Hand-over after the visit to the garden retail chain.

They want a robotic lawn mower for private gardens. Their customers have bumpy lawns with trees, walls and banks, and no wish to mow. 10,000 a year, at a middle price: cost counts, but it must last outdoors.

What they need:
- Cuts at least 280 mm wide in one pass and leaves the clippings. The owner can set the height from about 40 to 50 mm. The blades stay shrouded all round at every height.
- 24 V, 130 W rated, 2.5 hours of mowing on a charge.
- Drives 30 m a minute and climbs 25 degrees.
- Fits a shelter 700 mm long, 650 wide and 300 high inside. One person carries it: 14 kg at most.
- The carrying point holds 340 N, and 130 N when the tail is snatched up. The nose takes a 300 N push, the top a 60 N hand.
- It will run into trees and walls at full speed, day after day.
- It must suit the charging station they already stock: two contacts, 144 mm apart and 100 mm above the ground, 29.4 V. The station also feeds the boundary wire that the mower must stay inside.
- Safety to IEC 60335-2-107. The blades stop when it is lifted, whatever part is taken hold of, and when somebody leans on it. Anyone can stop it with one push of a hand.
- Stays out from spring to autumn in rain, sun and wet grass, and heads home when it rains.
- The owner sets working hours on the mower itself and can lock it against children. Blades are changed at home with ordinary tools.

The maker is a garden machinery firm with its own toolroom and assembly hall. Its suppliers cover casting, forging, welding, machining, sheet metal, extrusion, plastics and rubber in every usual process, springs, finishing and electronics.

## Design

I start with the slope, because it sets the layout. At 12 kg, which is what my list of pieces adds up to, 25 degrees pulls back with 12 x 9.81 x sin 25 = 50 N. The other hard cases are the wall at full speed, the drop off a kerb on to one wheel, which I take as three times the weight or 350 N, and the hand that picks the mower up in a way nobody planned.

**Keeping the nose down**

Two driven rear wheels steer by their difference in speed, and a castor carries the nose. Two castors would be steadier, but one is enough. I estimate the centre of mass 84 mm ahead of the axle and 125 mm up. The line from a rear wheel to the castor then passes 119 mm from it, so the mower tips over that line only at about 44 degrees.

Uphill it tips at atan(84/125) = 34 degrees, a little earlier with the grass's drag. That depends on the battery. Its 1.2 kg lies in the nose, 237 mm ahead of the axle. Over the axle it would bring the centre of mass back to 60 mm and the limit to 25.7 degrees, which leaves nothing for drag.

**Three small blades, not one large one**

One 280 mm blade at the tip speed I want, 33 m/s, turns at about 2,240 rpm. For 90 W its motor must give 0.38 N m, so it needs a gearbox or a much larger frame. Three blades of 108 mm at 5,800 rpm need 0.05 N m each, straight from a 48 mm brushed motor of 30 W.

The side blades stand 106 mm out and 40 mm ahead of the middle one. Their circles clear each other by about 5 mm, yet the tracks overlap by 2 mm, and the cut is 320 mm wide. The middle motor, 47 mm across, stands in the 50 mm between the tails of the two wheel motors.

The blades are 1.5 mm stainless 420, blanked, hardened and ground. Two flats drive each one and a central screw clamps it. Keyed 7.5 mm spacers set the height to 57.5, 50 or 42.5 mm. The mower leaves with one spacer over each blade, at 50.

**Wheel drives**

A wheel 240 mm over its studs needs 40 rpm for 30 m a minute. The slope asks 50 x 0.12 / 2 = 3.0 N m of each wheel, plus drag. A 42 mm planetary gearmotor rated at 5 N m, 60 rpm free and about 47 loaded, covers both.

I don't hang the wheel on the gearbox. Its 8 mm shaft would see 350 N at 99 mm, nearly 700 MPa. A separate 12 mm stainless axle runs in two ball bearings, and a cross pin in a slot turns it, so the gearbox gives torque only. The bearing housing is bolted to a stamped bracket. The kerb drop would still twist the plastic deck, so an 8 mm aluminium strut joins the tops of the two brackets. It takes about 350 x 116 / 56 = 725 N and buckles at about 1,500.

The wheels are moulded in PA6-GF30, with 60 studs in a zigzag. There is no mechanical brake. The motors are shorted when power is off, so on a bank a stopped mower can creep. Each needs a spring-applied pawl that holds at least 14 x 9.81 x sin 25 x 0.12 / 2 = 3.5 N m at the wheel, for the full 14 kg allowed. It must catch the motor's shaft from the side once that stands still, as the middle blade's motor leaves no length for a brake behind.

**Walls, hands and people**

At 35 m a minute the mower carries 0.5 x 12 x 0.58² = 2.0 J. One floating cover could feel knocks and hands together, but every knock would shake the controls. I use a separate bumper, whose wings shield the wheels. It slides 10 mm against two springs that take 23 N at rest and 255 N at the end, 1.4 J in all. At full travel the wings still clear the wheels by 4.5 mm.

A tree that meets the middle of the nose reaches the shell after 4 mm and the tub after 5, so there the springs take only about 0.3 J. A flat wall meets the two charging pins first, which stand 3.5 mm further out, and the springs take about 0.8 J before it reaches the shell. The switches have opened by then and the tub takes the rest. Ribs behind the shell's nose pass the knock into the castor well, but it isn't shown that they and the tub stand the 2.0 - 0.3 = 1.7 J left at a tree, day after day. Their stress and fatigue must be worked out before release; if they fail, the bumper's nose must stand further out, on springs that take more. The battery's two bosses get gussets.

The shell floats on four springs. A load on any edge closes the gap to one of four switches. Lifted at the rear, it rises 4 mm before it takes the mower along, and frees two lever switches. The castor's post drops 10 mm when the nose leaves the ground, and its cone lets another switch go after 7 to 8. The handle holds a steel touch strip 30 mm wide that reaches 140 mm to either side. The red button on top works two switches, and either cuts all drives.

**A dry room in a wet machine**

One moulded tub carries everything. At 10,000 a year its mould pays, and a folded steel deck would need each boss added separately. PP-GF30 is stiff and cheap, and takes up hardly any water. A wall inside it encloses the motors and main board, and a cover closes on it over a foam ring squeezed by 1.3 mm. Every lead enters through one of four M12 sockets, and a breather lets the room warm and cool without drawing water in.

Shell, console, lid, front cover, button and bumper are ASA for the sun. Brackets, tray and strap are stamped and zinc plated. Axles and the castor post are turned from stainless bar.

The handle is two PP-GF30 halves, and two tongues on the lower one are screwed to bosses in the tub. At 340 N each boss takes 170 N at the top of 40 mm, about 73 MPa at its root, which is too much for PP-GF30. A rib ties each one to the rear wall; the stress that this leaves has still to be worked out.

Motors, castor, bearings, shaft seals, switches, display, battery and connectors are bought.

**Putting it together, and taking it apart**

The inserts and castor bushes go into the open tub first, then the key switch and charging socket, the motors and drives, castor, bumper, handle, boards and harness. The cover closes, the battery is strapped in, and the shell arrives complete with console, button and lid. It plugs in and takes four screws from below. Its leads have a slack loop, so it can be raised before it is unplugged. Wheels and blades come last, but with the wider shell the wheels must go on before it. The owner reaches the blades from below with a hex key.

**Against the brief**

- Size: met, 600 x 566 x 240 mm with the lid shut. Over the wheels the wider shell will stand about 250 high, still under 300.
- Mass: met as drawn, about 12 kg. The wider shell, dropping axle and pawls must stay within the 2 kg left; to be weighed.
- Cut: met, 320 mm, and the clippings stay on the lawn. Height: met, at 50 as delivered and at 42.5 with a second spacer and a 25 mm screw for each blade; three of each must come in the box, and aren't in my list of pieces yet. 57.5 needs a 12 mm screw.
- Shrouded blades: met at all three heights. The guard's rim is at 37.5 mm, 5 mm under the blades at 42.5; with the rim at 45 they would hang 2.5 mm below it. A third spacer would set them to 35, below this rim too, so there is no such setting. So low a rim can catch on bumps; to be tested on bumpy lawns.
- 130 W: to be tested, as the mean of normal mowing. Thick grass on a bank will draw more for a while, but a charge that lasts 2.5 hours allows only 168 / 2.5 = 67 W on average, about half the rating.
- 2.5 hours: missed at a steady 130 W, where the charge lasts 168 / 130 = 1.3 hours; to be tested in normal mowing. 24 V x 7 Ah = 168 Wh, so the average must stay under 67 W. If it doesn't, the battery must grow, at 130 W to 130 x 2.5 / 24 = 13.5 Ah, which would take over 1 kg of the 2 kg left.
- Speed: met, 35 m a minute at 47 rpm. The wheels keep that up to 5 N m each, more than the bank asks.
- Slope: met for torque and tipping; grip on wet grass to be tested. If all of the 2 kg left went over the axle, the centre of mass would lie 84 x 12 / 14 = 72 mm ahead of it, and the uphill limit would be atan(72/125) = 30 degrees.
- Handle at 340 and 130 N, nose at 300 N, top at 60 N, and daily knocks at full speed: to be tested. The bumper reaches its stops at 255 N. After a knock test I would look first at the deck beside the battery's bosses.
- Station: met for voltage, as seven lithium cells in series charge at 29.4 V, and for position, two brass pins 144 mm apart at 100 mm. They ride on the bumper, so the contacts must push with less than 23 N together; to be tested. Coils on a board ahead of the blades sense the wire; whether the mower then stops in time to stay inside it, also downhill on wet grass, is to be tested.
- Stopping when lifted: met by design at the nose, the shell's rear and sides, and the handle's bow, after 0.4 s at the switches. Missed for a grip on a wheel, on a wing of the bumper or under the tub's rear rim, which only the accelerometer can notice, as tilt. The two drives and their strut must become one axle, in collars that give, which drops by its weight at either end when that wheel bears no load, and opens a lift switch there. A hand under a wheel loads it as the ground does, so the shell must reach out over the wings and down over the wheels' outer sides, but stay within the bumper's 566 mm, so that a tree doesn't meet it first. The strip's sensitivity in wet grass, and to a hand on the handle's bends beyond its ends, is to be tested.
- Leaning on it: met by design on the shell, missed on the wheels and the bumper's wings until the shell covers them. The one-push stop: met by design.
- IEC 60335-2-107: to be tested, with the rim, those grips and the wings as the known risks.
- Rain, sun and the return home: to be tested. Two electrodes on the rear wall sense rain.
- Hours, lock, blades: met, with six keys and a display, a key switch, and one screw a blade.
- Price: not costed.

**Still to be drawn**

The model doesn't have these yet:
- Holding up release: dropping axle, wider shell, motor pawls, and the box's three spare spacers and three 25 mm screws.

design.py (build123d, millimetres) builds the pieces and their assembly, and ends with product, the parts list, where each made piece names the folder of its shop programs. Its other words: bodies: what moves as one, the first standing still; joins: how the copies of a body hold; joints: a tree, each at 0 in the pose drawn; holds_by: the pair that keeps a setting, or hand, or load; lifted: off the floor for this move; stops: copies that meet at the end of a range; followers: pushed along until they touch; rolls: how it runs on the floor; springs: their two ends; cables: drawn only; order: each copy with the way it comes from, and how far; show: about six seconds of the product at work; along: threaded on before the wire is fixed; yearly: how many are made in a year; spec: the ratings, loads, sizes and flows of such a product; turn: leaves its place by turning; drives: what moves each axis. Part 1 of 4:

FILE: design.py
"""Robotic lawn mower with two driven wheels, a castor and three blades. X is forward, Y left; the origin lies on the ground under the axle."""
import functools
import math

from build123d import *


DRAFT = 0.6
SIDES = (1, -1)  # left, right
UP, DOWN = (Align.CENTER, Align.CENTER, Align.MIN), (Align.CENTER, Align.CENTER, Align.MAX)

# Wheels
AXLE_Z = 120
WHEEL_FACE = 263
WHEEL_W = 28
WHEEL_WALL = 3.5
RIM_R = 112.5
STUDS, STUD_START = 60, 20
STUD_ROWS = (-5.5, -14, -22.5, -14)  # the zigzag, from the outer face
STUD_FOOT, STUD_TIP = (7.5, 6.5), (5.5, 4.4)  # across the tread, along it
SPOKES = 5
SPOKE_W = 42
WINDOW_R = 91
SPOKE_DEPTH = (25, 11)  # at the hub, at the rim
HUB_D, HUB_L = 53, 47
WELL_D, WELL_DEPTH = 46, 10  # room for the axle screw
CAP_D, CAP_T, CAP_CROWN = 55, 2, 2
HOOK_R, HOOK_T, HOOK_W, BARB = 20, 1.6, 8, 0.6
PRY_W, PRY_REACH, PRY_DEPTH = 7, 2, 3.4  # a screwdriver gets under the cap's rim here, beside a hook
WHEEL_TURN = 3

# Wheel drives
GEAR_FACE = 150
GEAR_D, GEAR_L, CAN_L, ENCODER_D, ENCODER_L = 42, 50, 67, 24, 8
GEAR_PCD, GEAR_PILOT, GEAR_PILOT_H = 32, 25, 2.5
GEAR_SHAFT, GEAR_SHAFT_L = 8, 22
CROSS_PIN_D, DRIVE_PIN_Z, DRIVE_PIN_L = 3, 6, 16  # ISO 8752; it turns the axle by a slot, so the gearbox carries no wheel load
BRACKET_T, BRACKET_W, BRACKET_FOOT, BRACKET_TOP, BRACKET_Z = 2.5, 80, 30, 38, 93.5
BRACKET_HOLES = [(x, y) for x in (-32, 32) for y in (127, 139)]
HOUSING_HOLES = [(x, z) for x in (-29, 29) for z in (-10, 12)]
PIPS, PIP_D, PIP_L = [(-29, 1), (29, 1)], 4, 2.2  # they line the housing up with the gearbox
STRUT_AT, STRUT_D, STRUT_TAP = (15, 31), 8, 12  # behind and above the axle; it takes the wheels' bending off the deck
HOUSING_FLANGE, BARREL_D, NOSE_D = 4, 36, 30
BEARING_Y, BEARING_OD, BEARING_W = 179, 28, 8  # 6001-2RS
BACK_BEARING_Y, BACK_BEARING_BORE, BACK_BEARING_OD, BACK_BEARING_W = 159, 17, 30, 7  # 6903-2RS
BEARING_PLAY, BEARING_FLOAT = 0.02, 0.5  # H7: the outer rings slide in, and lie between a shoulder and the circlip
CIRCLIP_T, CIRCLIP_GROOVE, CIRCLIP_SLOT = 1.2, 31.4, 1.3  # DIN 472
LIP_SEAL_Y, LIP_SEAL_OD, LIP_SEAL_W = 188, 22, 7  # DIN 3760
AXLE_D, AXLE_FLATS, AXLE_STEP_D = 12, 10, 15
AXLE_PRESS, AXLE_PLAY = 0.01, 0.05  # k6 in both bearings; h11 beyond the outer one, so that it slides up to its seat
AXLE_COLLAR_D, AXLE_COLLAR_L, AXLE_BORE_D, AXLE_BORE_L, AXLE_TAP_L = 20, 4, 8.5, 19.5, 13
AXLE_START, AXLE_FLATS_Y = 153.5, 222
AXLE_END = WHEEL_FACE - WELL_DEPTH
AXLE_SLOT_W, AXLE_SLOT_L = 3.1, 4.5
SLOT_R, COLLAR_FLANGE = 23, 2

# Chassis tub
TUB_WALL = 3.5
TUB_LOW, DECK, TUB_RIM, SEAL_Z = 37.5, 85, 112.5, 146  # the guard's rim lies below the blades and their screws at the lowest cut
FLOOR = DECK + TUB_WALL
TUB_HALF, TUB_REAR, REAR_R = 197, -141, 660
NOSE_X, TUB_NOSE_R = 60.5, 295  # centre of the nose's arcs
SIDE_WALL_END = 128
RAMP = (205, 216.5)  # front of the blade guard, at its rim and at the deck
RECESS_HALF, RECESS_REAR, RECESS_FRONT, RECESS_R = 175.3, -108, 197, 295
POCKET_X, POCKET_HALF, POCKET_Z = -88, 62, 68
PANEL_X, PANEL_HALF = -135, 77
KEY_AT, SOCKET_AT = (0, 98), (-52, 103)  # y, z
KEY_HOLE, KEY_FLATS, SOCKET_HOLE = 19.2, 16.2, 12.2  # the double-D hole of a 19 mm lock
KEY_EYE = 22  # from the panel
SPLIT_D, SPLIT_WIRE, SPLIT_T, SPLIT_THICK, SPLIT_STEP = 20, 1.6, 1.2, 2.44, 40  # the key's ring: across, its wire, one turn, both turns, the arc over which the wire steps across
TOWER_D, TOWER_BORE, TOWER_TOP = 13.4, 8.8, 3
TOWER_REACH, TOWER_CORNER = 8.5, 1
STUB_HOLE, SHELL_GROWTH = 6.8, 2  # the shell's posts slide in slots as it warms in the sun
SHELL_TOWERS = [(-94, 186, 160), (-94, -186, 160), (266, 165, 138), (266, -165, 138)]
COVER_TOWERS = [(-118.5, 80, 136), (-118.5, -80, 136), (113, 186.5, 136), (113, -186.5, 136)]
COVER_LEGS = [(-42, 186.3, 82), (-42, -186.3, 82), (191, 124, 104), (191, -124, 104)]
BULKHEAD_Z, BULKHEAD_FRONT_Y, BULKHEAD_REAR_YS = 130, 140, (5, 35)  # every lead crosses the sealed wall in one of four M12 sockets
BULKHEAD_HOLE, BULKHEAD_SEAT, BULKHEAD_WALL = 16.2, 24, 3.7
BULKHEAD_FACE, BULKHEAD_TAIL, PLUG_REACH, PLUG_D, PLUG_L, PLUG_ELBOW, PLUG_ARM = 10, 13, 8.5, 14.5, 44, 20, 31
BUFFER_X, BUFFER_Y, BUFFER_TOP, BUFFER_GAP = 331.5, 16, 130, 0.5  # a knock on the shell's nose goes into the castor well, past the shell's posts
DRAINS = [(x, s * y) for x, y in ((-60, 186), (30, 186), (125, 184)) for s in SIDES]  # ribs and towers part the channel round the sealed wall, and each bay has its own
PILOT = {2.2: 1.7, 2.9: 2.3, 4.2: 3.3}  # holes for thread-forming screws

# Inner cover and its seal
COVER_WALL, COVER_TOP, COVER_LIP, COVER_FLANGE = 3, 173, 143.5, 152
SEAL_MIDDLE, SEAL_W, SEAL_H, SEAL_SQUEEZE = 1.75, 4, 4, 1.3  # the middle lies outside the blade recess's outline; the foam presses with 0.2 N a mm
VENT_AT, VENT_HOLE = (-50, 0), 8  # the breather lets the sealed room warm and cool without drawing water in

# Blades
BLADES = [(57, 106), (17, 0), (57, -106)]
BLADE_L, BLADE_W, BLADE_TIP, BLADE_T, BLADE_Z = 108, 22, 11, 1.5, 50
SPACER_T, SPACER_HOLE = 7.5, 6.4  # none to two of them over each blade, on a screw 12, 20 or 25 long, set the cut to 57.5, 50 or 42.5
BLADE_STRAIGHT, BLADE_BEVEL, BLADE_LAND = 14, 25, 0.15  # half length of the parallel middle; the edge's angle and land
BLADE_HUB_D, BLADE_HUB_L, SPIGOT_D, SPIGOT_FLATS, SPIGOT_H = 25, 22.5, 14, 11, 1.3
BLADE_HUB_BORE_L, HUB_PIN_Z, HUB_PIN_L = 11.6, 17, 24  # a spring pin through hub and shaft drives the blade and keeps it from dropping
MOTOR_D, MOTOR_L, MOTOR_EARS, MOTOR_FLANGE, MOTOR_PILOT = 48, 72, 60, 6, 20
MOTOR_HOLE, MOTOR_SHAFT_L = 20.5, 20
GASKET_SHEET, GASKET_T = 2, 1.4  # as cut; as squeezed down to the two bosses that the screws clamp
GASKET_STOP_D, GASKET_STOP_PITCH = 10, 57.5  # the bosses lie a little inside the screws, so that the flange presses the gasket all round them
SLINGER_D, SLINGER_T = 30, 2

# Castor
CASTOR_X, CASTOR_WELL_X = 284, 275
CASTOR_D, CASTOR_W, CASTOR_H, CASTOR_TRAIL, CASTOR_HEAD = 62, 24, 80, 30, 46
CASTOR_WELL_D, CASTOR_WELL_TOP, CONE_D = 116, 112, (50, 86)
POST_D, POST_L, BUSH_D, BUSH_L, CASTOR_DROP = 16, 66, 18, 12, 10
BUSH_PRESS, POST_PLAY, POST_TAP = 0.1, 0.2, 18
POST_CAM_L, POST_CAM_ANGLE, LIFT_Z = 5, 30, 135  # the cone on the post's top lets the lift switch go after 7 to 8 of the drop
TUBE_TOP = 118
E_CLIP_GROOVE, E_CLIP_SLOT, E_CLIP_D, E_CLIP_T, E_CLIP_Z = 12, 1.35, 23, 1.3, TUBE_TOP + 1 + CASTOR_DROP  # DIN 6799

# Bumper
BUMPER_R, BUMPER_WALL, BUMPER_TOP, BUMPER_TRAVEL = 300, 3.5, 113.5, 10  # the wings then stand 4.5 off the wheels
BUMPER_LOW = FLOOR + 0.3
WING_REAR, WING_CORNER, WING_TIP_X, WING_ROOT = 134.5, 269, 159, 205
WING_RIB_X = 204
GUIDE_X, GUIDE_Y, GUIDE_D = (164, 184), 179, 9
RETAINER_T, RETAINER_W = 1.5, 18
BUMPER_SPRING_AT, BUMPER_SPRING = (256, 120, FLOOR + 7.2), (2, 14, 7, 35, 34)  # wire, outside, coils, free, fitted; the pair takes up 1.4 J and ends at 255 N
BUMPER_SWITCH_AT, BUMPER_REST_Y = (292, 90, 97.5), 104.5  # the bumper rests on a rib beside each switch
NOSE_WEB_HALF = 37  # a second wall stiffens the narrow strip ahead of the castor well
PIN_Y, PIN_Z, PIN_D, PIN_L, PIN_NOSE_R = 72, 100, 7, 14, 2.5
PIN_SEAT, PIN_GRIP, PIN_SHANK = 350, 4.5, 12

# Handle
HANDLE_Z, HANDLE_W, HANDLE_H, HANDLE_WALL = 87, 42, 32, 3.5
HANDLE_X, HANDLE_R, HANDLE_BEND, HANDLE_LEG = -213, 280, 70, 174
HANDLE_SCREWS = [(-204, 70), (-204, -70), (-137, 174), (-137, -174)]
HANDLE_DRAIN, HANDLE_DRAIN_D = (-124, 181.5), 4
BEAD_W, BEAD_H, BEAD_END = 2, 3, -129  # round the outside of the upper half
TONGUE_AT, TONGUE_W, TONGUE_T = (-105, 172), 16, 6
STRIP_T, STRIP_W, STRIP_HALF = 0.3, 30, 125  # the touch strip fills the bow, wherever a hand can take it
STRIP_SCREW_Y, STRIP_EYE = 105, 10  # the eyes pass the bosses of the handle's screws

# Top shell
SHELL_WALL, SKIRT_Z, SHELL_HALF, SHELL_TRAVEL = 3, 116, 200, 2
SHELL_NOSE_R = 296
LIP_H, LIP_T, LIP_FROM, LIP_TO = 2.5, 2, -100, 130  # the skirt hangs lower behind the bumper
SHELL_SIDES = [(SKIRT_Z, 0, -139, 690, 72), (165, 1.7, -135, 700, 105), (220, 3.8, -124, 850, 135)]  # height, lean of sides and nose, rear, its radius, front corners
SHELL_ROWS = [  # x, crown; y and z of the crease's foot; y and z of its ridge; z at the edge
    (-150, 197.5, 121, 196, 137, 203, 187.5),
    (-100, 203, 119, 199, 136, 205.5, 188),
    (-50, 207.5, 116, 201, 135.5, 208, 188),
    (0, 210, 113, 202.5, 135, 209, 187),
    (50, 211.5, 110, 203, 134, 209.5, 185.5),
    (100, 212, 108, 203.5, 133, 209, 183),
    (150, 211, 106, 202.5, 131, 207, 179),
    (200, 205.5, 104, 198, 127, 201.5, 172.5),
    (250, 192.5, 101, 187, 119, 190, 160),
    (300, 172.5, 94, 167.5, 103, 169, 135),
    (350, 145, 80, 138.5, 81.5, 138.7, 100),
    (400, 110, 62, 104, 64, 104.2, 58),
]
SHELL_SPRING = (1, 12.4, 4, 20, 14)
SHELL_RISE = 4  # a hand under the shell's rear raises it so far off its springs, and opens the rear lift switches, before the mower hangs on the rear screws
SEAT_RING = (10, 16, 1)  # DIN 988; one lies on each rear spring, and the shell rests on it by its weight
KEEPER_PLAY, KEEPER_WALL, KEEPER_LIP, KEEPER_HOLE, KEEPER_REACH, KEEPER_DRAFT = 0.4, 1.8, 2, 13.6, 4.5, 3  # hoods on the inner cover hold the rings down on the springs
BADGE_X, BADGE_L, BADGE_W = 198, 37, 122
PRESSURE_REAR, PRESSURE_FRONT = (-88, 155, 174.5), (136, 154.5)  # a switch by each post: x, y, z on the inner cover; y, z on the battery tray
LIFT_REAR = (-60, 152)  # x and y of a lift switch by each rear post, on the inner cover
CLIP_AT, CLIP_Z, CLIP_D, CLIP_T, CLIP_REACH = (-18, -15), 181.4, 6, 1.2, 11  # P-clip for the leads that leave the shell

# Console, lid and stop button
DISH_Z = 197.5
LID_LOW, LID_WALL, LID_GAP = 198, 2.5, 2
LID_CROWN, LID_R = (10, 227), 650  # x and z of the highest point; radius of the top
LID_REAR, LID_HALF, LID_TAPER, LID_FRONT = -122, 107, 4.7, 133
SEAM_X, SEAM_R = 62, 250
HINGE_X, HINGE_Z, HINGE_YS, ARM_T, ARM_W, STUB_D, STUB_BOSS, LID_OPEN = 84, 215, (44, 24, -24, -44), 4.5, 11.5, 5, 6.6, 100
ARM_SLOT = (47, 97)  # in the dish's floor
MAGNET_AT, MAGNET_BORE, MAGNET_SUNK = (-92, 86), 6.2, 0.3
FINGER_Y, FINGER_W, FINGER_H = 86, 18, 6  # notches in the lid's rear skirt
FRONT_COVER_SCREWS = [(x, s * y) for x, y in ((68, 55), (68, 34), (104, 26)) for s in SIDES]
SPOUT_W = 20  # the dish drains through its rear rim
RAIN_AT, RAIN_Y, RAIN_LEAN, RAIN_WALL, RAIN_HOLE = (-133.15, 178), 5.5, 7, 3.5, 4.3  # x and z of a flat on the rear wall, in the open and under the spout
BUTTON_FRONT, BUTTON_HALF, BUTTON_PROUD, BUTTON_WALL, BUTTON_TRAVEL = -78, 72, 4.5, 2, 3
STEM_AT, STEM_D, STEM_END, STEM_HOLE = (-101, 28), 5, 168, 2.4  # guides 29.5 long
BUTTON_SPRING = (0.7, 9, 5, 20, 15)
STOP_BAR, STOP_SWITCH_Y = (10, 104, 1.5), 45  # the bar holds a switch closed at each end; either opens within 1 of the travel
CONSOLE_X, CONSOLE_L, CONSOLE_W, CONSOLE_TOP, CONSOLE_WALL = -14, 112, 124, 213, 2.5
CONSOLE_SCREWS = [(CONSOLE_X + dx, y) for dx in (-47, 47) for y in (-53, 53)]
LCD_X, LCD_L, LCD_W, LCD_HOLES, LCD_FRONT, LCD_VIEW = 16, 80, 36, (75, 31), 7.6, (64.5, 16)  # module 1602
LCD_Z = CONSOLE_TOP - CONSOLE_WALL - LCD_FRONT
WINDOW_T = 0.5
KERB_H, KERB_T, KERB_GAP = 6, 1.8, 0.6  # it stands inside the console and keeps water off the boards
RIBBON_Y, RIBBON_SOCKET = -18, (6.5, 23, 2.5)  # 16 ways at 1.0
KEYS_X, KEY_PITCH, KEY_SIZE, KEY_BOARD_Z = -36, (18, 20), (10, 13), 204.9
MAT, MAT_T, MAT_RIM, MAT_SQUEEZE = (36, 62), 1, 1, 0.5  # only its rim is squeezed
KEY_H, KEY_WEB, KEY_SWITCH_H, KEY_GAP = 8, 2.3, 1.5, 0.3
KEY_BOARD, KEY_BOARD_HOLES, BUZZER_AT = (52, 88), (42, 39), (-2, 36)

# Switches, battery and boards
SWITCH_T, SWITCH_PITCH, SWITCH_FREE, PLUNGER_X = 6.4, 9.5, 9.2, -2.5  # V4 microswitch
SWITCH_PRESS, SWITCH_TRAVEL = 1.5, 1.9  # it has switched by 1.1 at the latest, which leaves 0.4 each way
LEVER_PIVOT, LEVER_L, LEVER_W, LEVER_T, LEVER_EYE = (-8.5, 8.3), 24, 4, 0.3, 0.9  # the same switch with a hinged lever, whose travel takes up the shell's stroke
LEVER_REST = 6  # degrees off the case, under the shell; the contact is closed up to 7.5 and open from 13
ANGLE_T, ANGLE_W, ANGLE_FOOT, ANGLE_HOLES_Z, ANGLE_SCREWS = 1.2, 20, 14, 11, (9, 11)  # screws: from the upright, apart
ANGLE_HOLE = 2.7  # round an M2 screw: the switch can be set by 0.5 each way
BATTERY_X, BATTERY, BATTERY_R = 237.5, (60, 210, 56), 16  # it lies in the nose, where it keeps the castor down on a slope
BATTERY_GLAND = (-21, 28, 13, 7)  # x and z on the pack's right end; across, long
TRAY_T, TRAY_L, TRAY_WALLS, TRAY_Z = 3, 300, (40, 45), CASTOR_WELL_TOP + TUB_WALL  # walls: rear, front
TRAY_BOSS_D, TRAY_GUSSET, GUSSET_T, GUSSET_SLOT = 10, 45, 2.4, 19  # gussets brace the tray's two bosses against a knock on the nose; the bumper's slots are that much longer for them
PAD, PAD_SQUEEZE = (30, 180, 6), 2
STRAP_T, STRAP_W, STRAP_FOOT, STRAP_Z, STRAP_SCREW_Y = 1.2, 25, 18, TRAY_Z + TRAY_T, 116
BOARD_T, BOARD_Z = 1.6, 98
MAIN_X, MAIN_BOARD, MAIN_HOLES = 124, (64, 244), [(x, y) for x in (-27, 27) for y in (-117, 0, 117)]
SENSOR_X, SENSOR_BOARD, SENSOR_HOLES = 173, (20, 150), [(0, -40), (0, 40)]
BATTERY_Z = STRAP_Z + PAD[2] - PAD_SQUEEZE
XT30, VH, XH, PH = 5, 3.96, 2.5, 2  # pitches of the plugs
MAIN_PLUGS = {  # x and y from the board's middle, poles, pitch
    "left blade": (-26, 103, 2, VH), "centre blade": (-26, 73, 2, VH), "left encoder": (-26, 46, 4, XH), "left wheel": (-26, 15, 2, VH),
    "right wheel": (-26, -15, 2, VH), "right encoder": (-26, -46, 4, XH), "top": (-26, -72, 10, XH), "right blade": (-26, -99, 2, VH),
    "nose": (26, 80, 8, XH), "wire": (26, -16, 4, XH), "panel": (26, -33, 3, XH), "socket": (26, -46, 2, VH), "pins": (26, -58, 2, VH), "thermistor": (26, -90, 2, XH), "battery": (26, -104, 2, XT30),
}
KEY_BOARD_PLUGS = {"main": (18, 24, 6, PH), "display": (17, RIBBON_Y, 16, 1)}
CONSOLE_HOLE = (KEYS_X + KEY_BOARD_PLUGS["main"][0], KEY_BOARD_PLUGS["main"][1])
CONSOLE_HOLE_D, SENSOR_PLUG = 20, (0, 0)


# Drafted shapes that the mouldings share

def lean(height, angle=DRAFT):
    return abs(height) * math.tan(math.radians(angle))


def between(*levels, ruled=True):
    """A solid through outlines, each given as (face, z)."""
    return Solid.make_loft([face.outer_wire().moved(Pos(0, 0, z)) for face, z in levels], ruled)


def walled(outline, root, end, grow=0.0, angle=DRAFT):
    """outline(grow) at the height root, narrowing toward the height end."""
    return between((outline(grow), root), (outline(grow - lean(end - root, angle)), end))


def post(x, y, root, end, d, angle=DRAFT):
    """A boss or a core pin: d across at its end, wider at its root."""
    return Solid.make_cone(d / 2 + lean(end - root, angle), d / 2, abs(end - root), Plane((x, y, root), z_dir=(0, 0, end - root)))


def rod(start, way, length, d):
    return Solid.make_cylinder(d / 2, length, Plane(start, z_dir=way))


def pilot(x, y, mouth, end, screw):
    """The cored hole for a thread-forming screw."""
    r = PILOT[screw] / 2 + 0.05
    return Solid.make_cone(r, r - lean(end - mouth, 0.5), abs(end - mouth), Plane((x, y, mouth), z_dir=(0, 0, end - mouth)))


def oblong(x, y, length, width, r=0.0, turn=0.0):
    with BuildSketch() as sketch:
        with Locations((x, y)):
            RectangleRounded(length, width, r, rotation=turn) if r else Rectangle(length, width, rotation=turn)
    return sketch.face()


def pad(x, y, root, end, length, width, r=0.0, turn=0.0, angle=DRAFT):
    """A block or a pocket: length by width at its end, wider at its root."""
    more = lean(end - root, angle)
    return between((oblong(x, y, length + 2 * more, width + 2 * more, r and r + more, turn), root), (oblong(x, y, length, width, r, turn), end))


def rib(a, b, root, end, t=2.0):
    return pad((a[0] + b[0]) / 2, (a[1] + b[1]) / 2, root, end, math.dist(a, b), t, turn=math.degrees(math.atan2(b[1] - a[1], b[0] - a[0])))


def block(x0, x1, y0, y1, z0, z1):
    return Solid.make_box(abs(x1 - x0), abs(y1 - y0), abs(z1 - z0), Plane((min(x0, x1), min(y0, y1), min(z0, z1))))


def shield(half, rear, rear_r, front, front_r, corners, grow=0.0, taper=0.0):
    """Straight sides, closing in by taper degrees, between a rear arc (straight if rear_r is None) and a front arc."""
    back, slope = rear - grow - bool(rear_r), math.tan(math.radians(taper))
    side = [(back, half + grow), (front + grow + 1, half + grow - (front + grow + 1 - back) * slope)]
    with BuildSketch() as sketch:
        Polygon(*[(x, -y) for x, y in side], *side[::-1], align=None)
        nose = Face(Wire.make_circle(front_r + grow)).rotate(Axis.Z, 180).moved(Pos(front - front_r, 0))
        add(nose.fuse(oblong(front - front_r - 500, 0, 1000, 1000)), mode=Mode.INTERSECT)
        if rear_r:
            with Locations((rear + rear_r, 0)):
                Circle(rear_r + grow, mode=Mode.INTERSECT)
        for corner, pick in zip(corners, (slice(0, 2), slice(-2, None))):
            fillet(sketch.vertices().filter_by(lambda v: abs(v.Y) > 1).sort_by(Axis.X)[pick], corner + grow)
    return sketch.face()


def u_slot(r, rise, y0, y1, z=AXLE_Z):
    """A round-ended slot across a side wall, about the axle, open upward or downward."""
    flare = lean(rise, 3)
    with BuildPart() as slot:
        with BuildSketch(Plane.XZ.offset(-y0)):
            with Locations((0, z)):
                Circle(r)
            Polygon(*[(-r, z), (r, z), (r + flare, z + rise), (-r - flare, z + rise)][::1 if rise > 0 else -1], align=None)
        extrude(amount=y0 - y1)
    return slot.part


# Chassis

def tub_outline(grow=0.0):
    return shield(TUB_HALF, TUB_REAR, REAR_R, NOSE_X + TUB_NOSE_R, TUB_NOSE_R, (8, 62), grow)


def guard_outline(front, grow=0.0):
    return shield(TUB_HALF, TUB_REAR, REAR_R, front, RECESS_R + 8, (8, 45), grow)


def recess_outline(grow=0.0):
    return shield(RECESS_HALF, RECESS_REAR, None, RECESS_FRONT, RECESS_R, (42, 24), grow)


@functools.cache
def seal_outline(grow=0.0):
    """The blade recess, less the pocket for the key switch and the charging socket."""
    with BuildSketch() as sketch:
        add(recess_outline(grow))
        add(oblong(POCKET_X - 50, 0, 100 - 2 * grow, 2 * (POCKET_HALF - grow), 9 - grow), mode=Mode.SUBTRACT)
        fillet(sketch.vertices().filter_by(lambda v: abs(v.Y) < 100).group_by(Axis.X)[0], 6 + grow)
    return sketch.face()


def switch_places():
    """Where each switch bracket stands: the middle of its upright's foot, the switch on its +X side. Two on the inner cover, two hanging under the dish."""
    (x, y, z), stop_z = PRESSURE_REAR, STEM_END + SWITCH_FREE - SWITCH_PRESS + ANGLE_HOLES_Z
    return [*[Location((x, s * y, z), (0, 0, 180)) for s in SIDES], *[Location((STEM_AT[0] + SWITCH_T / 2, s * STOP_SWITCH_Y, stop_z), (0, 180, 0)) for s in SIDES]]


def switch_seats():
    """Rear pressure and stop switches on their brackets, front pressure switches on the battery tray, bumper and lift switches on bosses of the tub."""
    upright = Plane.YZ.location
    on_tray = [Pos(BATTERY_X + tray_line()[3][0] + TRAY_T / 2, s * PRESSURE_FRONT[0], PRESSURE_FRONT[1]) * upright for s in SIDES]
    lift = (CASTOR_X + (POST_D - POST_PLAY) / 2 + SWITCH_FREE - SWITCH_PRESS, -PLUNGER_X, LIFT_Z - SWITCH_T / 2)
    on_bosses = [Location(point, (0, 0, 90)) for point in (*[(BUMPER_SWITCH_AT[0], s * BUMPER_SWITCH_AT[1], BUMPER_SWITCH_AT[2]) for s in SIDES], lift)]
    return [place * Pos(0, 0, ANGLE_HOLES_Z) * upright for place in switch_places()] + on_tray + on_bosses


def lever_places():
    """The brackets of the two rear lift switches, whose levers point to the rear."""
    return [Location((LIFT_REAR[0], s * LIFT_REAR[1] - SWITCH_T / 2, PRESSURE_REAR[2]), (0, 0, 90)) for s in SIDES]


def lever_seats():
    return [place * Pos(0, 0, ANGLE_HOLES_Z) * Plane.YZ.location for place in lever_places()]


def lever_pivots():
    """X runs along the lever, as the shell holds it."""
    return [seat * Location((*LEVER_PIVOT, SWITCH_T / 2), (0, 0, LEVER_REST)) for seat in lever_seats()]


def switch_holes(seats):
    return [seat * Pos(s * SWITCH_PITCH / 2) for seat in seats for s in SIDES]


def angle_screws(place):
    return [(place * Pos(-ANGLE_SCREWS[0], s * ANGLE_SCREWS[1] / 2)).position for s in SIDES]


def tongue_window(side, clear=0.0):
    x, y = TONGUE_AT
    return block(TUB_REAR - 5, x - 6.5, side * y - TONGUE_W / 2 - clear, side * y + TONGUE_W / 2 + clear, HANDLE_Z - TONGUE_T - clear, HANDLE_Z + 7)


def bulkheads():
    """The inner seat of each socket in the sealed wall, X pointing out: nose, battery, top, rear panel."""
    turn, proud = math.degrees(math.asin(BULKHEAD_FRONT_Y / RECESS_R)), 0.3
    front = [Location((RECESS_FRONT - RECESS_R, 0, BULKHEAD_Z), (0, 0, s * turn)) * Pos(RECESS_R - proud) for s in SIDES]
    return front + [Location((POCKET_X + proud, y, BULKHEAD_Z), (0, 0, 180)) for y in BULKHEAD_REAR_YS]


def bulkhead_seat():
    """Two flat, parallel faces for flange and nut; below them it runs down the wall with draft."""
    t, half, low = BULKHEAD_WALL, BULKHEAD_SEAT / 2, TUB_LOW + TUB_WALL - 1 - BULKHEAD_Z
    flat, more = oblong(t / 2, 0, t, BULKHEAD_SEAT), 2 * lean(low + half)
    return between((oblong(t / 2, 0, t + more, BULKHEAD_SEAT + more), low), (flat, -half), (flat, half))


def bulkhead_hole(place, outside=1.0):
    return rod((-1, 0, 0), (1, 0, 0), 1 + BULKHEAD_WALL + outside, BULKHEAD_HOLE).moved(place)


PANEL = Location((PANEL_X, 0, KEY_AT[1]), (0, -DRAFT, 0))  # the rear panel leans with the mould's draft


def panel_room(depth=0.0):
    """What lies behind the panel's outer face, or behind a face that much further in."""
    half = PANEL_HALF + depth
    return block(-30, depth, -half, half, -70, 30).moved(PANEL)


def tower_outline(x, y, turn, more):
    """Round on its free side, and square toward the wall beside it."""
    r = TOWER_D / 2 + more
    with BuildSketch() as sketch:
        with Locations(Location((x, y, 0), turn)):
            Circle(r)
            Rectangle(TOWER_REACH + more, 2 * r, align=(Align.MIN, Align.CENTER))
        fillet(sketch.vertices().sort_by_distance((x, y, 0))[-2:], TOWER_CORNER + more)
    return sketch.face()


def tower(x, y, root, end):
    """Where walls stand close beside it, a tower is drawn out to meet them."""
    if x > RAMP[0]:
        return post(x, y, root, end, TOWER_D + SHELL_GROWTH)
    if x > 0:
        return pad(x, y - math.copysign(0.7, y), root, end, TOWER_D, 2 * TOWER_REACH + 0.8, TOWER_CORNER)
    turn = 0 if abs(y) < RECESS_HALF else math.copysign(90, y)
    return between((tower_outline(x, y, turn, lean(end - root)), root), (tower_outline(x, y, turn, 0), end))


def stub_slot(x, y, z):
    """In a shell tower's top; it points away from the middle of the rear pair, which is the shell's fixed point."""
    turn = math.degrees(math.atan2(y, x - SHELL_TOWERS[0][0]))
    with BuildPart() as slot:
        with BuildSketch(Plane((x, y, z - TOWER_TOP - 1))):
            SlotOverall(STUB_HOLE + SHELL_GROWTH, STUB_HOLE, rotation=turn)
        extrude(amount=TOWER_TOP + 2)
    return slot.part


def panel_holes(start, end):
    """For the key switch and the charging socket, between two values of x."""
    key, socket = (rod((start, y, z), (1, 0, 0), end - start, d) for (y, z), d in ((KEY_AT, KEY_HOLE), (SOCKET_AT, SOCKET_HOLE)))
    return [key & block(start, end, KEY_AT[0] - KEY_FLATS / 2, KEY_AT[0] + KEY_FLATS / 2, 0, SEAL_Z), socket]


def finger_face(z):
    """The x at which a bumper finger meets its switch and its rest; both lean with the draft."""
    return BUMPER_SWITCH_AT[0] - SWITCH_FREE + SWITCH_PRESS + (z - BUMPER_SWITCH_AT[2] - SWITCH_T / 2) * lean(1)


def tray_gusset(y):
    """From the floor's rear edge up to a boss of the battery tray, and down again to the bumper spring's pocket."""
    toe, pocket, crest = BATTERY_X - TRAY_GUSSET, BUMPER_SPRING_AT[0] - 1.5, TRAY_BOSS_D / 2 - 0.5
    with BuildPart() as gusset:
        with BuildSketch(Plane.XZ.offset(-y)):
            Polygon((toe - 2, FLOOR - 1), (pocket + 1, FLOOR - 1), (pocket + 1, FLOOR + 12), (BATTERY_X + crest, TRAY_Z - 0.2), (BATTERY_X - crest, TRAY_Z - 0.2), (toe - 2, FLOOR), align=None)
        extrude(amount=GUSSET_T, both=True)
        add(rib((toe, y), (pocket, y), FLOOR - 1, TRAY_Z, GUSSET_T), mode=Mode.INTERSECT)
    return gusset.part


def make_chassis_tub(drilled=True):
    w, channel = TUB_WALL, TUB_LOW + TUB_WALL
    with BuildPart() as tub:
        # blade guard, floor and outer wall
        add(between((guard_outline(RAMP[0], -0.5), TUB_LOW), (guard_outline(RAMP[1]), DECK)))
        fillet(tub.edges().group_by(Axis.Z)[0], 2.5)
        add(between((tub_outline(), DECK), (tub_outline(), FLOOR)))
        add(walled(tub_outline, FLOOR, TUB_RIM) & pad(SIDE_WALL_END - 200, 0, DECK, TUB_RIM + 1, 400, 500))
        add(between((guard_outline(RAMP[0] + 1.5, -w - 0.5), channel), (guard_outline(RAMP[1] + 1, -w - 0.1), FLOOR), (guard_outline(RAMP[1] + 1, -w + 0.2), TUB_RIM + 1)), mode=Mode.SUBTRACT)
        # flat panel for the key switch and the charging socket
        add(panel_room(w) & pad(PANEL_X + w, 0, channel - 1, TUB_RIM, 2 * w + 1, 2 * PANEL_HALF + 4) & walled(tub_outline, TUB_LOW, TUB_RIM + 1, -1.5))
        add(panel_room(), mode=Mode.SUBTRACT)
        # sealed wall, blade recess and the room above the deck
        add(walled(recess_outline, channel - 1, POCKET_Z + w, 3.8))
        add(walled(seal_outline, channel - 1, SEAL_Z, 3.95))
        add(walled(seal_outline, SEAL_Z + 1, FLOOR, 0.5), mode=Mode.SUBTRACT)
        add([bulkhead_seat().moved(place) for place in bulkheads()])
        add(walled(recess_outline, TUB_LOW - 1, POCKET_Z, 0.3), mode=Mode.SUBTRACT)
        add(walled(seal_outline, TUB_LOW - 1, DECK, 0.2), mode=Mode.SUBTRACT)
        add([u_slot(SLOT_R, 30, s * 170, s * 182) for s in SIDES], mode=Mode.SUBTRACT)
        add([u_slot(NOSE_D / 2 + 1, 30, s * 190, s * 200) for s in SIDES], mode=Mode.SUBTRACT)
        # castor well with its conical boss
        (tip, root), low, seat = [d / 2 for d in CONE_D], CASTOR_H + 1, (BUSH_D - BUSH_PRESS) / 2
        add(post(CASTOR_WELL_X, 0, DECK, CASTOR_WELL_TOP + w, CASTOR_WELL_D + 2 * w - 1.4, 1.2))
        add(post(CASTOR_WELL_X, 0, DECK, CASTOR_WELL_TOP, CASTOR_WELL_D - 1.2, 1.2), mode=Mode.SUBTRACT)
        add(rod((CASTOR_X, 0, CASTOR_WELL_TOP - 1), (0, 0, 1), w + 2, 2 * root - 2), mode=Mode.SUBTRACT)
        with BuildSketch(Plane((CASTOR_X, 0, 0), x_dir=(-1, 0, 0), z_dir=(0, 1, 0))):
            Polygon((seat, low), (tip, low), (root, CASTOR_WELL_TOP), (root, CASTOR_WELL_TOP + w), (root - 2, CASTOR_WELL_TOP + w), (tip - 2, low + w), (BUSH_D / 2 + w + 0.2, low + w),
                    (BUSH_D / 2 + w - 0.2, TUBE_TOP), (seat, TUBE_TOP), (seat, TUBE_TOP - BUSH_L), (seat - 0.3, (low + TUBE_TOP) / 2), (seat, low + BUSH_L), align=None)
        revolve(axis=Axis((CASTOR_X, 0, 0), (0, 0, 1)))
        gusset = rib((CASTOR_X + 11, 0), (CASTOR_X + root, 0), low + 1, CASTOR_WELL_TOP + 2) & Solid.make_cone(tip - 1.5, root, CASTOR_WELL_TOP + 2 - low, Plane((CASTOR_X, 0, low + 1)))
        lift_bosses = [hole.position for hole in switch_holes(switch_seats()[-1:])]
        add([gusset.rotate(Axis((CASTOR_X, 0, 0), (0, 0, 1)), a) for a in (60, 120, 180, 240, 300, *[math.degrees(math.atan2(p.Y, p.X - CASTOR_X)) for p in lift_bosses])])
        add([post(p.X, p.Y, low + 2, p.Z, 4.6) for p in lift_bosses])
        add([pilot(*p, p.Z - 18, 2.2) for p in lift_bosses], mode=Mode.SUBTRACT)
        for y in (BUFFER_Y, -BUFFER_Y):
            add([rib((BUFFER_X - 1.2, y - 5), (BUFFER_X - 1.2, y + 5), CASTOR_WELL_TOP + 1, BUFFER_TOP, 2.4), rib((BUFFER_X - 7.5, y), (BUFFER_X - 1, y), CASTOR_WELL_TOP + 1, BUFFER_TOP - 1, 2.4)])
        # towers for the shell and the inner cover, hollow from below
        foot = lambda x: TUB_LOW if x < RAMP[0] else DECK
        add([tower(x, y, foot(x) + 3, z) for x, y, z in SHELL_TOWERS + COVER_TOWERS])
        for towers, play in ((SHELL_TOWERS[:2], SHELL_GROWTH / 2), (SHELL_TOWERS[2:], SHELL_GROWTH), (COVER_TOWERS, 0)):
            add([post(x, y, foot(x) - 1, z - TOWER_TOP, TOWER_BORE + play) for x, y, z in towers], mode=Mode.SUBTRACT)
        add([*[stub_slot(*place) for place in SHELL_TOWERS], *[rod((x, y, z - 4), (0, 0, 1), 5, 4.6) for x, y, z in COVER_TOWERS]], mode=Mode.SUBTRACT)
        # screw bosses: x, y, top, outside, screw
        bosses = [(x, y, z, 8.4, 4.2) for x, y, z in COVER_LEGS]
        bosses += [(TONGUE_AT[0], s * TONGUE_AT[1], HANDLE_Z - TONGUE_T, 9, 4.2) for s in SIDES]
        bosses += [(BATTERY_X, s * STRAP_SCREW_Y, TRAY_Z, TRAY_BOSS_D, 4.2) for s in SIDES]
        bosses += [(x0 + x, y, BOARD_Z, 6.5, 2.9) for x0, holes in ((MAIN_X, MAIN_HOLES), (SENSOR_X, SENSOR_HOLES)) for x, y in holes]
        bosses += [(*hole.position, 5, 2.2) for hole in switch_holes(switch_seats()[-3:-1])]
        under = lambda x, y: channel if x < 0 and abs(y) > 160 else FLOOR
        add([post(x, y, under(x, y) - 1, z, d) for x, y, z, d, _ in bosses])
        add([rib((TONGUE_AT[0] - 15, s * TONGUE_AT[1]), (TONGUE_AT[0], s * TONGUE_AT[1]), channel - 1, HANDLE_Z - TONGUE_T - 0.5, 2.8) & walled(tub_outline, TUB_LOW, TUB_RIM, -1.5) for s in SIDES])  # they tie the handle's bosses to the rear wall
        add([rib((x, math.copysign(RECESS_HALF + 1.5, y)), (x, math.copysign(TUB_HALF - 2, y)), channel - 1, z - 0.5, 2.4) for x, y, z in COVER_LEGS[:2]])
        add([tray_gusset(s * STRAP_SCREW_Y) for s in SIDES])
        add([pilot(x, y, z, under(x, y), screw) for x, y, z, _, screw in bosses], mode=Mode.SUBTRACT)
        add([post(x, s * y, FLOOR - 1, BRACKET_Z, 10) for s in SIDES for x, y in BRACKET_HOLES])
        add([rod((x, s * y, BRACKET_Z), (0, 0, -1), 6.6, 5) for s in SIDES for x, y in BRACKET_HOLES], mode=Mode.SUBTRACT)  # for M4 heat-set inserts
        # blade motor seats
        add([post(x, y + s * GASKET_STOP_PITCH / 2, FLOOR - 1, FLOOR + GASKET_T, GASKET_STOP_D) for x, y in BLADES for s in SIDES])
        add([rod((x, y + dy, DECK), (0, 0, 1), w + GASKET_T, d) for x, y in BLADES for dy, d in ((0, MOTOR_HOLE), (-MOTOR_EARS / 2, 4.5), (MOTOR_EARS / 2, 4.5))], mode=Mode.SUBTRACT)
        # deck ribs
        add([rib((x, -RECESS_HALF - 1), (x, RECESS_HALF + 1), FLOOR - 1, FLOOR + 4.5, 2.2) for x in (-20, 89)])
        # bumper guides, spring pockets and rests
        for s in SIDES:
            add([post(x, s * GUIDE_Y, FLOOR - 1, BUMPER_TOP + 0.3, GUIDE_D) for x in GUIDE_X])
            add(rib((GUIDE_X[0], s * GUIDE_Y), (GUIDE_X[1], s * GUIDE_Y), FLOOR - 1, BUMPER_TOP - 2))
            add([core for x in GUIDE_X for core in (pilot(x, s * GUIDE_Y, BUMPER_TOP + 0.3, BUMPER_TOP - 12.5, 4.2), post(x, s * GUIDE_Y, DECK - 1, BUMPER_TOP - 15, 4))], mode=Mode.SUBTRACT)  # cored from both ends
            x, y = BUMPER_SPRING_AT[0], s * BUMPER_SPRING_AT[1]
            add(pad(x + 9, y, FLOOR - 1, FLOOR + 15, 23, BUMPER_SPRING[1] + 5.4) - pad(x + 15, y, FLOOR + 16, FLOOR - 2, 29.8, BUMPER_SPRING[1] + 0.6))
            top = BUMPER_SWITCH_AT[2] + SWITCH_T
            add(rib((finger_face(top), s * BUMPER_REST_Y), (finger_face(top) + 9, s * BUMPER_REST_Y), FLOOR - 1, top, 2.4))
        # openings in the rear and front walls
        add(panel_holes(PANEL_X - 1, PANEL_X + w + 1), mode=Mode.SUBTRACT)
        add([tongue_window(s, 0.2) for s in SIDES], mode=Mode.SUBTRACT)
        add([bulkhead_hole(place) for place in bulkheads()[0 if drilled else 2:]], mode=Mode.SUBTRACT)
        add([rod((x, y, TUB_LOW), (0, 0, 1), w, 3) for x, y in DRAINS], mode=Mode.SUBTRACT)
    return tub.part


def ring_top(z):
    """Over a rear tower of that height: where the seat ring meets the keeper's lip and the shell's ribs."""
    return z + SHELL_SPRING[4] + SEAT_RING[2]


def keeper_form(x, y, z, wall=0.0, lip=0.0):
    """The room in a rear spring's keeper or, with wall and lip, its outside. It is open toward the shell's side wall."""
    top, d = ring_top(z) + lip, SEAT_RING[1] + KEEPER_PLAY + 2 * wall
    reach = KEEPER_REACH - lean(lip, KEEPER_DRAFT)
    return post(x, y, COVER_FLANGE, top, d, KEEPER_DRAFT) & pad(x, y - math.copysign(d - reach, y), COVER_FLANGE, top, 2 * d, 2 * d, angle=KEEPER_DRAFT)

def make_inner_cover():
    w, seat = COVER_WALL, SEAL_Z - SEAL_SQUEEZE + SEAL_H
    with BuildPart() as cover:
        add(walled(seal_outline, COVER_LIP, COVER_FLANGE, SEAL_MIDDLE + 4.9, 1))
        add(walled(seal_outline, COVER_FLANGE - 1, COVER_TOP, 0, 2))
        add([post(x, y, COVER_FLANGE, z, 12.4) for x, y, z in COVER_LEGS])
        add([post(x, y, COVER_FLANGE, z, 8.6) for x, y, z in COVER_TOWERS])
        add([rib((x - 17, y * 0.935), (x, y), COVER_FLANGE, end, t) for x, y, _ in COVER_LEGS[2:] for end, t in ((COVER_FLANGE - w, 12.6), (COVER_LIP, 2.4))])
        add([rib((x + 5, y) if x < 0 else (x, y * 0.965), (x, y), COVER_FLANGE, COVER_LIP, 7 if x < 0 else 2.4) for x, y, _ in COVER_TOWERS])
        for x, y, z in SHELL_TOWERS[:2]:
            add([keeper_form(x, y, z, KEEPER_WALL, KEEPER_LIP), rib((x, y), (x + 9, y - math.copysign(18, y)), COVER_FLANGE, COVER_TOP - 0.5, 2.4)])
            add([keeper_form(x, y, z), post(x, y, ring_top(z) + KEEPER_LIP, ring_top(z), KEEPER_HOLE, 15)], mode=Mode.SUBTRACT)
        add(walled(seal_outline, COVER_LIP - 1, COVER_TOP - w, -w + 0.1, 1.6), mode=Mode.SUBTRACT)
        add(walled(seal_outline, COVER_LIP - 8, seat, SEAL_MIDDLE + 2.5) - walled(seal_outline, seat + 1, COVER_LIP - 9, SEAL_MIDDLE - 2.3), mode=Mode.SUBTRACT)  # groove for the seal
        add([post(x, y, COVER_FLANGE + 1, z + w, 8.6) for x, y, z in COVER_LEGS], mode=Mode.SUBTRACT)
        add([rod((x, y, z), (0, 0, 1), w, 4.6) for x, y, z in COVER_LEGS], mode=Mode.SUBTRACT)
        add([pilot(x, y, z, z + 14.5, 4.2) for x, y, z in COVER_TOWERS], mode=Mode.SUBTRACT)
        seats = [p for place in switch_places()[:2] + lever_places() for p in angle_screws(place)]
        add([post(p.X, p.Y, COVER_TOP - w / 2, end, 6.5) for p in seats for end in (p.Z, p.Z - 11.5)])
        add([pilot(*p, p.Z - 9.3, 2.9) for p in seats], mode=Mode.SUBTRACT)
        add([rib((x, -RECESS_HALF + 3), (x, RECESS_HALF - 3), COVER_TOP - 1, COVER_TOP - 9, 1.8) for x in (-30, 89)])
        add(rod((*VENT_AT, COVER_TOP - w), (0, 0, 1), w, VENT_HOLE), mode=Mode.SUBTRACT)
    return cover.part


def make_perimeter_seal():
    with BuildPart() as seal:
        with BuildSketch():
            add(seal_outline(SEAL_MIDDLE + SEAL_W / 2))
            add(seal_outline(SEAL_MIDDLE - SEAL_W / 2), mode=Mode.SUBTRACT)
        extrude(amount=SEAL_H)
    return seal.part


# Top shell

@functools.cache
def shell_top(under=0.0):
    """All that lies under the shell's top, or under a skin that far inside it."""
    sections = []
    for k, (x, crown, foot_y, foot_z, ridge_y, ridge_z, edge) in enumerate(SHELL_ROWS):
        a, b = SHELL_ROWS[max(k - 1, 0)], SHELL_ROWS[min(k + 1, len(SHELL_ROWS) - 1)]
        drop = under * math.hypot(1, (b[1] - a[1]) / (b[0] - a[0]))
        at = lambda y, z, more=1.0: Vector(x, y, z - drop * more)
        half, belly = SHELL_HALF + 5, (ridge_z + edge) / 2 + (ridge_z - edge) * 0.08
        edges = [Edge.make_three_point_arc(at(-foot_y, foot_z), at(0, crown), at(foot_y, foot_z)), Edge.make_line((x, -half, 30), (x, half, 30))]
        for s in SIDES:
            edges += [Edge.make_line(at(s * foot_y, foot_z), at(s * ridge_y, ridge_z)), Edge.make_line(at(s * half, edge, 1.1), (x, s * half, 30)),
                      Edge.make_three_point_arc(at(s * ridge_y, ridge_z), at(s * (ridge_y + half) / 2, belly, 1.05), at(s * half, edge, 1.1))]
        sections.append(Wire(edges))
    return Solid.make_loft(sections)


@functools.cache
def shell_body(under=0.0):
    levels = [(shield(SHELL_HALF - tilt, rear, rear_r, NOSE_X + SHELL_NOSE_R - tilt, SHELL_NOSE_R - tilt, (7, corner), -under), z - (under > 0) * (z == SKIRT_Z)) for z, tilt, rear, rear_r, corner in SHELL_SIDES]
    return (between(*levels, ruled=False) & shell_top(under)).solid()


def lid_outline(grow=0.0, side=0.0, front=0.0, rear=0.0):
    return shield(LID_HALF + side, LID_REAR - rear, 600, LID_FRONT + front, 135 + side / 2, (9, 68 + side * 0.6), grow, LID_TAPER)


@functools.cache
def dish(grow=0.0):
    """The hollow in which the lid lies; it opens out into a moat at the front."""
    return between((lid_outline(grow + 1.5), DISH_Z - grow), (lid_outline(grow + 1.5, 9, 28, 0.6), DISH_Z + 18))


def badge_outline(grow=0.0):
    return oblong(BADGE_X, 0, BADGE_L + 2 * grow, BADGE_W + 2 * grow, 4.5 + grow)


RAIN_FLAT = Location((RAIN_AT[0], 0, RAIN_AT[1]), (0, RAIN_LEAN, 0))  # X points into the shell


def console_room(grow=0.0):
    return oblong(CONSOLE_X, 0, CONSOLE_L - 2 * CONSOLE_WALL + 2 * grow, CONSOLE_W - 2 * CONSOLE_WALL + 2 * grow, 4 + grow)


def stub_end(x, z):
    """Where a shell screw's head bears: level with the underside of a front tower's top, and the shell's rise below a rear one's."""
    return z - TOWER_TOP - (SHELL_RISE if x < 0 else 0)


def make_top_shell(drilled=True):
    w, floor = SHELL_WALL, DISH_Z - SHELL_WALL
    with BuildPart() as shell:
        add(shell_body().fillet(3, shoulder_edges(shell_body())))
        add(dish(), mode=Mode.SUBTRACT)
        add(shell_body(w) - dish(w), mode=Mode.SUBTRACT)
        add(between((badge_outline(0.2), 190), (badge_outline(0.5), 215)) - shell_top(0.8), mode=Mode.SUBTRACT)
        add([block(LIP_FROM, LIP_TO, s * (SHELL_HALF - LIP_T - 0.1), s * (SHELL_HALF - 0.1), SKIRT_Z - LIP_H, SKIRT_Z + 0.5) for s in SIDES])
        add([u_slot(AXLE_D / 2 + 2, -10, s * 190, s * 205, AXLE_Z + SHELL_TRAVEL) for s in SIDES], mode=Mode.SUBTRACT)
        add(pad(LID_REAR - 8, 0, DISH_Z + 6, DISH_Z, 20, SPOUT_W, angle=10), mode=Mode.SUBTRACT)
        add(block(0, RAIN_WALL, -2 * RAIN_Y, 2 * RAIN_Y, -7, 10).moved(RAIN_FLAT))
        if drilled:
            add([rod((-1, s * RAIN_Y, 0), (1, 0, 0), RAIN_WALL + 2, RAIN_HOLE).moved(RAIN_FLAT) for s in SIDES], mode=Mode.SUBTRACT)
        # posts with spring seats, pads over the pressure and lift switches, and the nose's buffer ribs
        hanging = []
        for x, y, z in SHELL_TOWERS:
            seat, span = (ring_top(z), 12) if x < 0 else (z + SHELL_SPRING[4], 13)
            grips = [pad(x, y, seat + 0.5, seat - 2.5, SHELL_SPRING[1] - 2 * SHELL_SPRING[0] - 0.1, 1.2, turn=a) for a in (45, 135) if x > 0]  # they hold a front spring while the shell is set on
            stub = post(x, y, z + SHELL_TRAVEL + 1, stub_end(x, z), 6.1, 0.5)
            stub = stub.chamfer(0.3, None, stub.edges().sort_by(Axis.Z)[:1])
            hanging.append(post(x, y, 210, z + SHELL_TRAVEL, 8.6).fuse(stub, *grips, *[pad(x, y, 210, seat, span, 1.6, turn=a) for a in (45, 135)]))
        for seat in switch_seats()[:2] + switch_seats()[4:6]:
            tip = (seat * Pos(PLUNGER_X, SWITCH_FREE, SWITCH_T / 2)).position
            hanging.append(pad(tip.X, tip.Y, 212, tip.Z + SHELL_TRAVEL - SWITCH_PRESS, 3, 8))
        for pivot in lever_pivots():
            tip = (pivot * Pos(LEVER_L, LEVER_T - LEVER_EYE)).position
            hanging.append(pad(tip.X, tip.Y, 212, tip.Z, 8, 2))
        hanging += [rib((BUFFER_X + BUFFER_GAP + 0.15, y), (NOSE_X + SHELL_NOSE_R - w, y), 160, SKIRT_Z + 3, 1.8) for y in (BUFFER_Y, -BUFFER_Y)]
        add([piece & shell_top(w / 2) for piece in hanging])
        add([pilot(x, y, z - TOWER_TOP, z - TOWER_TOP + 31, 4.2) for x, y, z in SHELL_TOWERS], mode=Mode.SUBTRACT)
        add([post(x, y, stub_end(x, z), z + SHELL_TRAVEL, 4.25, 0.5) for x, y, z in SHELL_TOWERS], mode=Mode.SUBTRACT)  # no thread is formed in the thin stub
        # floor of the dish: the console's kerb, hinge cradles, button guides, magnet seats
        add(walled(console_room, floor + 1, DISH_Z + KERB_H, -KERB_GAP, 2) - walled(console_room, DISH_Z + KERB_H + 1, floor, -KERB_GAP - KERB_T))
        for arm in HINGE_YS:
            y = arm + math.copysign(ARM_T / 2 + 1.9, arm)
            add(pad(HINGE_X, y, floor + 1, HINGE_Z + 2, 12, 3.2))
            add([rod((HINGE_X, y - 3, HINGE_Z), (0, 1, 0), 6, STUB_D + 0.3), pad(HINGE_X, y, HINGE_Z + 3, HINGE_Z, STUB_D + 0.3, 6, angle=3)], mode=Mode.SUBTRACT)
            add(pad(sum(ARM_SLOT) / 2, arm, DISH_Z, floor - 1, ARM_SLOT[1] - ARM_SLOT[0], ARM_T + 0.6), mode=Mode.SUBTRACT)
        for s in SIDES:
            add(post(STEM_AT[0], s * STEM_AT[1], floor + 1, STEM_END, STEM_D + 4))
            add(post(STEM_AT[0], s * STEM_AT[1], DISH_Z, STEM_END, STEM_D + 0.6), mode=Mode.SUBTRACT)
            add(post(MAGNET_AT[0], s * MAGNET_AT[1], floor + 1, DISH_Z + 3, 9))
            add(rod((MAGNET_AT[0], s * MAGNET_AT[1], DISH_Z - MAGNET_SUNK), (0, 0, 1), 4, MAGNET_BORE), mode=Mode.SUBTRACT)
        clip = (CLIP_AT[0] + CLIP_REACH, CLIP_AT[1])
        add(post(*clip, floor + 1, CLIP_Z + 2 * CLIP_T + 0.2, 8.6))
        add(pilot(*clip, CLIP_Z + 2 * CLIP_T + 0.2, floor + 1, 4.2), mode=Mode.SUBTRACT)
        seats = [p for place in switch_places()[2:] for p in angle_screws(place)]
        add([post(p.X, p.Y, floor + 1, p.Z, 6.5) for p in seats])
        add([pilot(*p, p.Z + 9.3, 2.9) for p in seats], mode=Mode.SUBTRACT)
        add([rod((x, y, floor), (0, 0, 1), w, d) for x, y, d in dish_holes()], mode=Mode.SUBTRACT)
    return shell.part


def shoulder_edges(part):
    """Where the top meets the sides."""
    upright = [f for f in part.faces() if abs(f.normal_at().Z) < 0.3]
    return [e for f in upright for e in f.edges() if e.bounding_box().min.Z > SKIRT_Z + 5 and sum(any(e.is_same(o) for o in g.edges()) for g in upright) == 1]


def dish_holes():
    """x, y and diameter: screws, and inside the kerb the console's cable and the buzzer's sound."""
    return [*[(x, y, 3.3) for x, y in CONSOLE_SCREWS + FRONT_COVER_SCREWS], (*CONSOLE_HOLE, CONSOLE_HOLE_D), (KEYS_X + BUZZER_AT[0], BUZZER_AT[1], 12)]


def make_badge():
    with BuildPart() as badge:
        add(between((badge_outline(), 190), (badge_outline(-0.3), 215)) & shell_top(-1.2))
        add(shell_top(0.8), mode=Mode.SUBTRACT)
        add(between((badge_outline(-2.5), 190), (badge_outline(-2.2), 215)) - shell_top(-0.6), mode=Mode.SUBTRACT)  # field inside the raised rim
    return badge.part


# Lid, front cover and stop button

def crown(grow=0.0):
    return Solid.make_sphere(LID_R + grow, Plane((LID_CROWN[0], 0, LID_CROWN[1] - LID_R), x_dir=(0, 0, -1), z_dir=(0, 1, 0)))


def crown_z(x, y, grow=0.0):
    return LID_CROWN[1] - LID_R + math.sqrt((LID_R + grow) ** 2 - (x - LID_CROWN[0]) ** 2 - y**2)


@functools.cache
def hood(under=0.0):
    """Lid and front cover as one, or the room inside them."""
    with BuildPart() as body:
        add(between((lid_outline(-under), LID_LOW - under), (lid_outline(-under * 1.05), LID_LOW + 2 - under * 0.4), (lid_outline(-under * 1.05, -23, -17, -8), LID_LOW + 32 - under * 0.4)) & crown(-under))
        fillet(body.faces().filter_by(GeomType.SPHERE)[0].edges(), 4 - under)
    return body.part


def seam(grow):
    return Solid.make_cylinder(SEAM_R + grow, 80, Plane((SEAM_X - SEAM_R, 0, 170), x_dir=(-1, 0, 0), z_dir=(0, 0, 1)))


def button_outline(grow=0.0):
    with BuildSketch() as sketch:
        with Locations((LID_REAR + 1, 0)):
            Ellipse(BUTTON_FRONT - LID_REAR - 1 + grow, BUTTON_HALF + grow)
        with Locations((LID_REAR + 600, 0)):
            Circle(600 + grow, mode=Mode.INTERSECT)
        fillet(sketch.vertices().filter_by(lambda v: abs(v.Y) > 1), 3.5 + grow)
    return sketch.face()


def arm_sizes(y):
    """A hinge arm curves round the front cover's edge: its inner and outer radius, and the angle of its spoke, which meets that edge when the lid is open."""
    side = abs(y) + ARM_T / 2
    lid_edge, cover_edge = (SEAM_X - SEAM_R + math.sqrt((SEAM_R + s * LID_GAP / 2) ** 2 - side**2) for s in (-1, 1))
    back, up = cover_edge - HINGE_X, crown_z(cover_edge, side, -LID_WALL) - HINGE_Z
    inner = HINGE_X - lid_edge + 0.2
    return inner, inner + ARM_W, LID_OPEN + math.degrees(math.atan2(up, back) + math.asin(2.5 / math.hypot(back, up)))


def hinge_arm(y):
    inner, outer, turn = arm_sizes(y)
    with BuildPart() as arm:
        with BuildSketch(Plane.XZ.offset(-y).shift_origin((HINGE_X, y, HINGE_Z))):
            Circle(outer)
            Circle(inner, mode=Mode.SUBTRACT)
            Polygon((0, 0), (-60, 0), (-60, -60), (-lean(60, 270 - turn), -60), align=None, mode=Mode.INTERSECT)
            with Locations(Rot(0, 0, turn)):
                Polygon((0, -2.5), (outer - 0.2, -2.5), (outer, 0), (outer - 4, ARM_W - 2.5), (inner - 2, ARM_W - 2.5), (0, STUB_BOSS / 2 + 0.1), align=None)
            Circle(STUB_BOSS / 2)
            Polygon((-outer, 0), (-inner, 0), (-inner, 10), (-outer - 0.15, 10), align=None)
        extrude(amount=ARM_T, both=True)
        add(block(HINGE_X - outer + 2, HINGE_X, y - ARM_T, y + ARM_T, HINGE_Z - 7.5, HINGE_Z + 10) & seam(-LID_GAP / 2))  # flush with the lid's edge
        add(pad(HINGE_X, y, HINGE_Z + 11, HINGE_Z - 40, 80, ARM_T - 1.05) & crown(-LID_WALL * 0.7), mode=Mode.INTERSECT)
    return arm.part


def finger_notches(grow=0.0):
    return [pad(LID_REAR + 4, s * FINGER_Y, LID_LOW - 1, LID_LOW + FINGER_H + grow, 20, FINGER_W + 2 * grow, angle=5) for s in SIDES]


def make_lid():
    with BuildPart() as lid:
        add(hood() & seam(-LID_GAP / 2))
        add(hood(LID_WALL), mode=Mode.SUBTRACT)
        add(between((button_outline(1), LID_LOW - 1), (button_outline(1.4), LID_LOW + 32)), mode=Mode.SUBTRACT)
        add([pad(LID_REAR, 0, LID_LOW + 32, LID_LOW - 1, 14, 2 * BUTTON_HALF - 6), *finger_notches()], mode=Mode.SUBTRACT)
        for y in HINGE_YS:
            add([hinge_arm(y), rod((HINGE_X, y, HINGE_Z), (0, y, 0), ARM_T / 2 + 4.5, STUB_D)])
            add(rib((HINGE_X - arm_sizes(y)[1] + 2, y), (-60, y), LID_CROWN[1], CONSOLE_TOP + 2.5, 1.8) & crown(-LID_WALL / 2))  # backs the arm
        for s in SIDES:
            x, y = MAGNET_AT[0], s * MAGNET_AT[1]
            add(post(x, y, crown_z(x, y), DISH_Z + 3, 9) & hood(LID_WALL / 2))
            add([rod((x, y, DISH_Z + 3), (0, 0, 1), 3 + MAGNET_SUNK, MAGNET_BORE), post(x, y, DISH_Z + 5, crown_z(x, y, -LID_WALL - 0.8), 4.5)], mode=Mode.SUBTRACT)
    return lid.part
